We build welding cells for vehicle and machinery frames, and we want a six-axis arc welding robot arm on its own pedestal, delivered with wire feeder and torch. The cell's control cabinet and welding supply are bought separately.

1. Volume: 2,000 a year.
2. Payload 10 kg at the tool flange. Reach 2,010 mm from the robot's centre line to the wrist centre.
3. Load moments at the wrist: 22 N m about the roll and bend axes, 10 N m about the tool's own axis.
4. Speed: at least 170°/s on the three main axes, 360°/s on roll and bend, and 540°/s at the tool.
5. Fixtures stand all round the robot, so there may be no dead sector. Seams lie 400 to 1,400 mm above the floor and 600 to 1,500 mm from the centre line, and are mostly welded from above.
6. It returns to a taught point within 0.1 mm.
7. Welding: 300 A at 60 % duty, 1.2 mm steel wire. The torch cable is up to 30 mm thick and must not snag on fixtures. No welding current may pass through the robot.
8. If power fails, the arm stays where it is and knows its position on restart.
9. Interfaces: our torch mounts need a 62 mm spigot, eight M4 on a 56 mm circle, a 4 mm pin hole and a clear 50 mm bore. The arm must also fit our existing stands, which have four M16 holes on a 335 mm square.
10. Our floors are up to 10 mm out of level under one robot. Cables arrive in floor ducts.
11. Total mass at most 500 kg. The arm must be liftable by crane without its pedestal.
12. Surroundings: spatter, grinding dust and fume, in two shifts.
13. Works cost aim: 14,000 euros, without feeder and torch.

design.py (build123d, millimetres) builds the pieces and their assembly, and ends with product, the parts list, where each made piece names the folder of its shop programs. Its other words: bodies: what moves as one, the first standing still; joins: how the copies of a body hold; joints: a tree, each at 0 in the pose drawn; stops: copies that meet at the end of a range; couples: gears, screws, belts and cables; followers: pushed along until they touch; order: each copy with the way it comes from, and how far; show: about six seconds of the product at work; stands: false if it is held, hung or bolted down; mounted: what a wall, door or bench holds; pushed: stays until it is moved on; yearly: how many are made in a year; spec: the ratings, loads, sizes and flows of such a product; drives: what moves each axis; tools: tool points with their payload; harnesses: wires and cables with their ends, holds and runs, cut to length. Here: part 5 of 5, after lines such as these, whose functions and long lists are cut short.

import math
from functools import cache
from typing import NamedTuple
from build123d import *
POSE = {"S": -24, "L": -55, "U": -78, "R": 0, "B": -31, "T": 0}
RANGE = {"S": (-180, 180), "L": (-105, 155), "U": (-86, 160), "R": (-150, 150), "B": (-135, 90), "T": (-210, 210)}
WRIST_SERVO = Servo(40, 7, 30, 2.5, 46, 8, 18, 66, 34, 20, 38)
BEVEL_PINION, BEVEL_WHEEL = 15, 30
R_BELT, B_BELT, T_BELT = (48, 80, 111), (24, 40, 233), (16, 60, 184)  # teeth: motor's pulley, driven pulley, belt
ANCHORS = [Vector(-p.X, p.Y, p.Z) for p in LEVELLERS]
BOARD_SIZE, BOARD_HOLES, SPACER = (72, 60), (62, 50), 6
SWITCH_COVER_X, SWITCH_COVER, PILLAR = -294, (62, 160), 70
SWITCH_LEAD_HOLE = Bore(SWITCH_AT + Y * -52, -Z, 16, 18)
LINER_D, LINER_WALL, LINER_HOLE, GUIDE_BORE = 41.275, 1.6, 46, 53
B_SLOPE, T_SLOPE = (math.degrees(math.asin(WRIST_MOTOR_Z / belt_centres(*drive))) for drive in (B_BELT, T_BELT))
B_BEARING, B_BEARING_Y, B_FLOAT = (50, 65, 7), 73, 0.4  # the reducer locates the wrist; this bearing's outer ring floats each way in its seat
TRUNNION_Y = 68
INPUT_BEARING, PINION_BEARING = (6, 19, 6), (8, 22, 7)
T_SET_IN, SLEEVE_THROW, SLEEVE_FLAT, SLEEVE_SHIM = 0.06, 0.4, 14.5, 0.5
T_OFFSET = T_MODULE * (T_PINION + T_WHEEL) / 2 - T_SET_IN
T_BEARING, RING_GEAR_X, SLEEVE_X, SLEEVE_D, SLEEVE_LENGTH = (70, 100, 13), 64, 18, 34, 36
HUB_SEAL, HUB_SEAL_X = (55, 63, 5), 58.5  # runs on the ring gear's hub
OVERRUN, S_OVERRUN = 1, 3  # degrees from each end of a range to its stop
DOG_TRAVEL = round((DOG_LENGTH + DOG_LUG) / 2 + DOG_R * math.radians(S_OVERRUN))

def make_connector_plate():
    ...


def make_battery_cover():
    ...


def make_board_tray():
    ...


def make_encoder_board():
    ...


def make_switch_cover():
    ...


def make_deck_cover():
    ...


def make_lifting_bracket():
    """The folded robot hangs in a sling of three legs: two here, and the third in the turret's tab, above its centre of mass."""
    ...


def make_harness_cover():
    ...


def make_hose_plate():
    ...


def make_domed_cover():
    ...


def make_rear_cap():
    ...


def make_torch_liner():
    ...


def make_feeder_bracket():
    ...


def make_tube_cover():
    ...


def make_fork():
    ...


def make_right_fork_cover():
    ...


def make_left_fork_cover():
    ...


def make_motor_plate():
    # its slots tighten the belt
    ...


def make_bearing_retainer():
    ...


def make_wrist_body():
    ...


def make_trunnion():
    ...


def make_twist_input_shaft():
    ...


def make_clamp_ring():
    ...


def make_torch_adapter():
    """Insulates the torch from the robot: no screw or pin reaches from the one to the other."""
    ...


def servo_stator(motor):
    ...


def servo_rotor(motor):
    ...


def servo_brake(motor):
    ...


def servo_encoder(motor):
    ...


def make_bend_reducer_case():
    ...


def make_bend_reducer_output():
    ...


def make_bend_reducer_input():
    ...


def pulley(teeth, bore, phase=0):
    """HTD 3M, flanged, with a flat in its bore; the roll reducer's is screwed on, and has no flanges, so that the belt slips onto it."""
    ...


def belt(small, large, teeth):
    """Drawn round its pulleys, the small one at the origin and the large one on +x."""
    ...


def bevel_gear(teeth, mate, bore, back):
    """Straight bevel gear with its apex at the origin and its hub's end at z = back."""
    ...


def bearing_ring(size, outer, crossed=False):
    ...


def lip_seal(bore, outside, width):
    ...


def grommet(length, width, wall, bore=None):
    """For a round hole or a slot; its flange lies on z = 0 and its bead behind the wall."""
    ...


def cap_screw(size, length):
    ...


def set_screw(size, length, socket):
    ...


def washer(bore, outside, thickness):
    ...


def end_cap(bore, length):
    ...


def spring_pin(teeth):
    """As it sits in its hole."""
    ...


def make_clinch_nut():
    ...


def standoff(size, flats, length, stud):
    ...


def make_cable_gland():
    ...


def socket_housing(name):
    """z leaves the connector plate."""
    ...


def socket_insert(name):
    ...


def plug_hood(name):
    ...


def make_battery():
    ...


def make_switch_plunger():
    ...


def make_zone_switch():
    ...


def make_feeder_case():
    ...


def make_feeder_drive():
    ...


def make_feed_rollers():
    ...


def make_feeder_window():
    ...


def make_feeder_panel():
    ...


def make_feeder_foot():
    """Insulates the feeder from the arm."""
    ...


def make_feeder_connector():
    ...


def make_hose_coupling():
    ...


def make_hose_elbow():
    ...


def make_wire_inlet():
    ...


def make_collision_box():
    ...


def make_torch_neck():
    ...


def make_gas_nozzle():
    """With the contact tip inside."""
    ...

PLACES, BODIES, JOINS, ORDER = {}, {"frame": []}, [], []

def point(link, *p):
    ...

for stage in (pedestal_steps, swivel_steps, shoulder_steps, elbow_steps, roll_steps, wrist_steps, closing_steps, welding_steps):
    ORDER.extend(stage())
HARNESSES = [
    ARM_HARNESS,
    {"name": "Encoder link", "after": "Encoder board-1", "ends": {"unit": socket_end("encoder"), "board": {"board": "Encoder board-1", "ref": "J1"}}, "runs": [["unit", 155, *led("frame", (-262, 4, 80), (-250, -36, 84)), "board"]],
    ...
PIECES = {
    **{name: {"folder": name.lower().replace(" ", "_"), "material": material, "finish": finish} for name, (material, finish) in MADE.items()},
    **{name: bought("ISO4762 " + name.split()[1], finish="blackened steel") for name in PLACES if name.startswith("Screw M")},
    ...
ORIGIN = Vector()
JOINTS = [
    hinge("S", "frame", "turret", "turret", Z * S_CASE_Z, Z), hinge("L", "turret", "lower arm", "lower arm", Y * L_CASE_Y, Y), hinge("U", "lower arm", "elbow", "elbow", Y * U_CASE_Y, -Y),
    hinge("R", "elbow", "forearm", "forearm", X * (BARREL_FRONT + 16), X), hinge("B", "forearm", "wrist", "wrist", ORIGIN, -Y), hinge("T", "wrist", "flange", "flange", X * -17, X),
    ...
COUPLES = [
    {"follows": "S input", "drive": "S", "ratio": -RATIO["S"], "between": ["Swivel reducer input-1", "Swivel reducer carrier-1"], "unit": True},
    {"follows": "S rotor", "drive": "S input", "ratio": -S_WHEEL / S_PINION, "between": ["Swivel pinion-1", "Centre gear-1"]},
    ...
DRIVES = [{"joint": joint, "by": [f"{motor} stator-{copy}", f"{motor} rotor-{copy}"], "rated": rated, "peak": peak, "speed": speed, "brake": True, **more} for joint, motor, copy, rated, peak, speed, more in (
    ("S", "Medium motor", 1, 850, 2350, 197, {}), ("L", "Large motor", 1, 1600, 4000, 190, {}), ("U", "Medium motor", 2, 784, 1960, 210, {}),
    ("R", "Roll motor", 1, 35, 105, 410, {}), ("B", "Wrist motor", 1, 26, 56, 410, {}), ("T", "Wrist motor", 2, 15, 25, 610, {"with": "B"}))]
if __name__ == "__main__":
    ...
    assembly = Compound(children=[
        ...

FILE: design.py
        *[place * piece for piece in [spring_pin(BEVEL_WHEEL)] for place in PLACES["Spring pin 2.5x16"]],  # Spring pin 2.5x16
        *[place * piece for piece in [make_wrist_body()] for place in PLACES["Wrist body"]],  # Wrist body
        *[place * piece for piece in [lip_seal(*HUB_SEAL)] for place in PLACES["Seal 55x63x5"]],  # Seal 55x63x5
        *[place * piece for piece in [washer(22, 32, SLEEVE_SHIM)] for place in PLACES["Sleeve shim"]],  # Sleeve shim
        *[place * piece for piece in [set_screw(5, 16, 2.5)] for place in PLACES["Set screw M5x16"]],  # Set screw M5x16
        *[place * piece for piece in [set_screw(6, 6, 3)] for place in PLACES["Set screw M6x6"]],  # Set screw M6x6
        *[place * piece for piece in [make_clamp_ring()] for place in PLACES["Clamp ring"]],  # Clamp ring
        *[place * piece for piece in [cap_screw(3, 10)] for place in PLACES["Screw M3x10"]],  # Screw M3x10
        *[place * piece for piece in [lip_seal(80, 88, 4)] for place in PLACES["Seal 80x88x4"]],  # Seal 80x88x4
        *[place * piece for piece in [end_cap(SLEEVE_D, 7)] for place in PLACES["Sealing cap"]],  # Sealing cap
        *[place * piece for piece in [make_trunnion()] for place in PLACES["Trunnion"]],  # Trunnion
        *[place * piece for piece in [bearing_ring(INPUT_BEARING, True)] for place in PLACES["Bearing 626 outer ring"]],  # Bearing 626 outer ring
        *[place * piece for piece in [bearing_ring(INPUT_BEARING, False)] for place in PLACES["Bearing 626 inner ring"]],  # Bearing 626 inner ring
        *[place * piece for piece in [make_twist_input_shaft()] for place in PLACES["Twist input shaft"]],  # Twist input shaft
        *[place * piece for piece in [bevel_gear(BEVEL_PINION, BEVEL_WHEEL, 6, TRUNNION_Y + 1 - T_OFFSET)] for place in PLACES["Bevel pinion"]],  # Bevel pinion
        *[place * piece for piece in [spring_pin(BEVEL_PINION)] for place in PLACES["Spring pin 2x12"]],  # Spring pin 2x12
        *[place * piece for piece in [make_bend_reducer_case()] for place in PLACES["Bend reducer case"]],  # Bend reducer case
        *[place * piece for piece in [make_bend_reducer_output()] for place in PLACES["Bend reducer output"]],  # Bend reducer output
        *[place * piece for piece in [make_bend_reducer_input()] for place in PLACES["Bend reducer input"]],  # Bend reducer input
        *[place * piece for piece in [make_fork()] for place in PLACES["Fork"]],  # Fork
        *[place * piece for piece in [make_cable_gland()] for place in PLACES["Cable gland"]],  # Cable gland
        *[place * piece for piece in [grommet(LINER_HOLE, LINER_HOLE, 12, 42)] for place in PLACES["Fork grommet"]],  # Fork grommet
        *[place * piece for piece in [end_cap(8, 4)] for place in PLACES["Small plug"]],  # Small plug
        *[place * piece for piece in [cap_screw(8, 35)] for place in PLACES["Screw M8x35"]],  # Screw M8x35
        *[place * piece for piece in [end_cap(14, 6)] for place in PLACES["Hole plug"]],  # Hole plug
        *[place * piece for piece in [cap_screw(4, 14)] for place in PLACES["Screw M4x14"]],  # Screw M4x14
        *[place * piece for piece in [cap_screw(4, 16)] for place in PLACES["Screw M4x16"]],  # Screw M4x16
        *[place * piece for piece in [bearing_ring(B_BEARING, True)] for place in PLACES["Bend bearing outer ring"]],  # Bend bearing outer ring
        *[place * piece for piece in [bearing_ring(B_BEARING, False)] for place in PLACES["Bend bearing inner ring"]],  # Bend bearing inner ring
        *[place * piece for piece in [make_bearing_retainer()] for place in PLACES["Bearing retainer"]],  # Bearing retainer
        *[place * piece for piece in [pulley(B_BELT[1], 10, 180 / B_BELT[1] - B_SLOPE)] for place in PLACES["Pulley 40"]],  # Pulley 40
        *[place * piece for piece in [pulley(T_BELT[1], 8, T_SLOPE + POSE["B"])] for place in PLACES["Pulley 60"]],  # Pulley 60
        *[place * piece for piece in [servo_stator(WRIST_SERVO)] for place in PLACES["Wrist motor stator"]],  # Wrist motor stator
        *[place * piece for piece in [servo_brake(WRIST_SERVO)] for place in PLACES["Wrist motor brake"]],  # Wrist motor brake
        *[place * piece for piece in [servo_encoder(WRIST_SERVO)] for place in PLACES["Wrist motor encoder"]],  # Wrist motor encoder
        *[place * piece for piece in [servo_rotor(WRIST_SERVO)] for place in PLACES["Wrist motor rotor"]],  # Wrist motor rotor
        *[place * piece for piece in [make_motor_plate()] for place in PLACES["Motor plate"]],  # Motor plate
        *[place * piece for piece in [pulley(B_BELT[0], WRIST_SERVO.shaft, -B_SLOPE)] for place in PLACES["Pulley 24"]],  # Pulley 24
        *[place * piece for piece in [washer(3.2, 11, 1)] for place in PLACES["Pulley washer"]],  # Pulley washer
        *[place * piece for piece in [cap_screw(4, 12)] for place in PLACES["Screw M4x12"]],  # Screw M4x12
        *[place * piece for piece in [pulley(T_BELT[0], WRIST_SERVO.shaft, T_SLOPE)] for place in PLACES["Pulley 16"]],  # Pulley 16
        *[place * piece for piece in [belt(*B_BELT)] for place in PLACES["Belt 699"]],  # Belt 699
        *[place * piece for piece in [belt(*T_BELT)] for place in PLACES["Belt 552"]],  # Belt 552
        *[place * piece for piece in [make_connector_plate()] for place in PLACES["Connector plate"]],  # Connector plate
        *[place * piece for piece in [socket_housing("encoder")] for place in PLACES["Socket housing"]],  # Socket housing
        *[place * piece for piece in [socket_insert("encoder")] for place in PLACES["Socket insert"]],  # Socket insert
        *[place * piece for piece in [socket_housing("power")] for place in PLACES["Power socket housing"]],  # Power socket housing
        *[place * piece for piece in [socket_insert("power")] for place in PLACES["Power socket insert"]],  # Power socket insert
        *[place * piece for piece in [make_board_tray()] for place in PLACES["Board tray"]],  # Board tray
        *[place * piece for piece in [standoff(3, 5.5, SPACER, 4)] for place in PLACES["Board spacer"]],  # Board spacer
        *[place * piece for piece in [make_encoder_board()] for place in PLACES["Encoder board"]],  # Encoder board
        *[place * piece for piece in [cap_screw(3, 5)] for place in PLACES["Screw M3x5"]],  # Screw M3x5
        *[place * piece for piece in [make_battery_cover()] for place in PLACES["Battery cover"]],  # Battery cover
        *[place * piece for piece in [make_battery()] for place in PLACES["Battery"]],  # Battery
        *[place * piece for piece in [make_harness_cover()] for place in PLACES["Harness cover"]],  # Harness cover
        *[place * piece for piece in [make_clinch_nut()] for place in PLACES["Clinch nut"]],  # Clinch nut
        *[place * piece for piece in [grommet(SWITCH_LEAD_HOLE.d, SWITCH_LEAD_HOLE.d, SWITCH_LEAD_HOLE.depth)] for place in PLACES["Base grommet"]],  # Base grommet
        *[place * piece for piece in [make_zone_switch()] for place in PLACES["Zone switch"]],  # Zone switch
        *[place * piece for piece in [make_switch_plunger()] for place in PLACES["Switch plunger"]],  # Switch plunger
        *[place * piece for piece in [cap_screw(4, 30)] for place in PLACES["Screw M4x30"]],  # Screw M4x30
        *[place * piece for piece in [standoff(5, 8, PILLAR, 8)] for place in PLACES["Pillar"]],  # Pillar
        *[place * piece for piece in [make_switch_cover()] for place in PLACES["Switch cover"]],  # Switch cover
        *[place * piece for piece in [cap_screw(5, 10)] for place in PLACES["Screw M5x10"]],  # Screw M5x10
        *[place * piece for piece in [make_deck_cover()] for place in PLACES["Deck cover"]],  # Deck cover
        *[place * piece for piece in [cap_screw(5, 12)] for place in PLACES["Screw M5x12"]],  # Screw M5x12
        *[place * piece for piece in [make_lifting_bracket()] for place in PLACES["Lifting bracket"]],  # Lifting bracket
        *[place * piece for piece in [cap_screw(10, 25)] for place in PLACES["Screw M10x25"]],  # Screw M10x25
        *[place * piece for piece in [make_domed_cover()] for place in PLACES["Domed cover"]],  # Domed cover

        *[place * piece for piece in [cap_screw(5, 60)] for place in PLACES["Screw M5x60"]],  # Screw M5x60
        *[place * piece for piece in [make_rear_cap()] for place in PLACES["Rear cap"]],  # Rear cap
        *[place * piece for piece in [make_torch_liner()] for place in PLACES["Torch liner"]],  # Torch liner
        *[place * piece for piece in [make_tube_cover()] for place in PLACES["Tube cover"]],  # Tube cover
        *[place * piece for piece in [make_right_fork_cover()] for place in PLACES["Right fork cover"]],  # Right fork cover
        *[place * piece for piece in [make_left_fork_cover()] for place in PLACES["Left fork cover"]],  # Left fork cover
        *[place * piece for piece in [make_hose_plate()] for place in PLACES["Hose plate"]],  # Hose plate
        *[place * piece for piece in [cap_screw(5, 8)] for place in PLACES["Screw M5x8"]],  # Screw M5x8
        *[place * piece for piece in [plug_hood("encoder")] for place in PLACES["Plug hood"]],  # Plug hood
        *[place * piece for piece in [plug_hood("power")] for place in PLACES["Power plug hood"]],  # Power plug hood
        *[place * piece for piece in [make_feeder_case()] for place in PLACES["Feeder case"]],  # Feeder case
        *[place * piece for piece in [make_feeder_drive()] for place in PLACES["Feeder drive"]],  # Feeder drive
        *[place * piece for piece in [make_feed_rollers()] for place in PLACES["Feed rollers"]],  # Feed rollers
        *[place * piece for piece in [make_feeder_window()] for place in PLACES["Feeder window"]],  # Feeder window
        *[place * piece for piece in [make_feeder_panel()] for place in PLACES["Feeder panel"]],  # Feeder panel
        *[place * piece for piece in [make_wire_inlet()] for place in PLACES["Wire inlet"]],  # Wire inlet
        *[place * piece for piece in [make_feeder_connector()] for place in PLACES["Feeder connector"]],  # Feeder connector
        *[place * piece for piece in [make_hose_coupling()] for place in PLACES["Hose coupling"]],  # Hose coupling
        *[place * piece for piece in [make_hose_elbow()] for place in PLACES["Hose elbow"]],  # Hose elbow
        *[place * piece for piece in [make_collision_box()] for place in PLACES["Collision box"]],  # Collision box
        *[place * piece for piece in [make_torch_neck()] for place in PLACES["Torch neck"]],  # Torch neck
        *[place * piece for piece in [make_gas_nozzle()] for place in PLACES["Gas nozzle"]],  # Gas nozzle
        *[place * piece for piece in [make_feeder_bracket()] for place in PLACES["Feeder bracket"]],  # Feeder bracket
        *[place * piece for piece in [cap_screw(8, 20)] for place in PLACES["Screw M8x20"]],  # Screw M8x20
        *[place * piece for piece in [make_feeder_foot()] for place in PLACES["Feeder foot"]],  # Feeder foot
        *[place * piece for piece in [make_torch_adapter()] for place in PLACES["Torch adapter"]],  # Torch adapter
        *[place * piece for piece in [cap_screw(4, 20)] for place in PLACES["Screw M4x20"]],  # Screw M4x20
    ])

product = {
    "name": "Six-axis arc welding robot, 10 kg, reach 2010, on a pedestal",
    "yearly": 2000,
    "pieces": PIECES, "bodies": BODIES, "joins": JOINS, "joints": JOINTS, "couples": COUPLES, "drives": DRIVES, "order": ORDER, "harnesses": HARNESSES,
    "followers": [{"joint": "plunger", "between": ["Switch plunger-1", "Turret-1"], "toward": 1}, {"joint": "dog", "between": ["Stop dog-1", "Turret-1"], "pushed": True}],
    "stops": [{"joint": axis, "at": RANGE[axis][k] + (-OVERRUN, OVERRUN)[k] - POSE[axis], "between": [f"Stop buffer-{2 * n + k + 1}", link]} for n, (axis, link) in enumerate((("L", "Turret-1"), ("U", "Elbow housing-1"))) for k in (0, 1)]
             + [{"joint": "dog", "at": at, "between": ["Stop dog-1", "Base-1"]} for at in (-DOG_TRAVEL, DOG_TRAVEL)],
    "tools": [{"on": "Tool flange-1", "at": point("flange", ORIGIN), "payload_kg": 10}],
    "stands": False, "mounted": [f"Anchor rod-{k + 1}" for k in range(len(ANCHORS))] + ["Foot plate-1"],  # the rods go on 125 into the floor, and draw the plate onto its levelling screws
    "show": [
        {"move": {"S": -20, "L": 70, "U": 45, "R": 25, "B": 20, "T": 130}, "seconds": 1.5},
        {"move": {"S": -15, "L": 85, "U": 62, "R": 25, "B": 38, "T": 150}, "seconds": 0.6},
        {"move": {"S": 25, "L": 85, "U": 62, "R": -25, "B": 38, "T": 205}, "seconds": 2.2, "steady": True},
        {"move": {"S": 40, "L": 55, "U": 50, "R": -50, "B": -40, "T": -20}, "seconds": 1.2},
        {"move": {"S": 0, "L": 0, "U": 0, "R": 0, "B": 0, "T": 0}, "seconds": 1.2}],
    "spec": {"grams": 405000, "volts": 200, "watts": 2000, "mates": [["Tool flange-1", "PCD 56"], ["Base-1", "holes 335"]]},
}
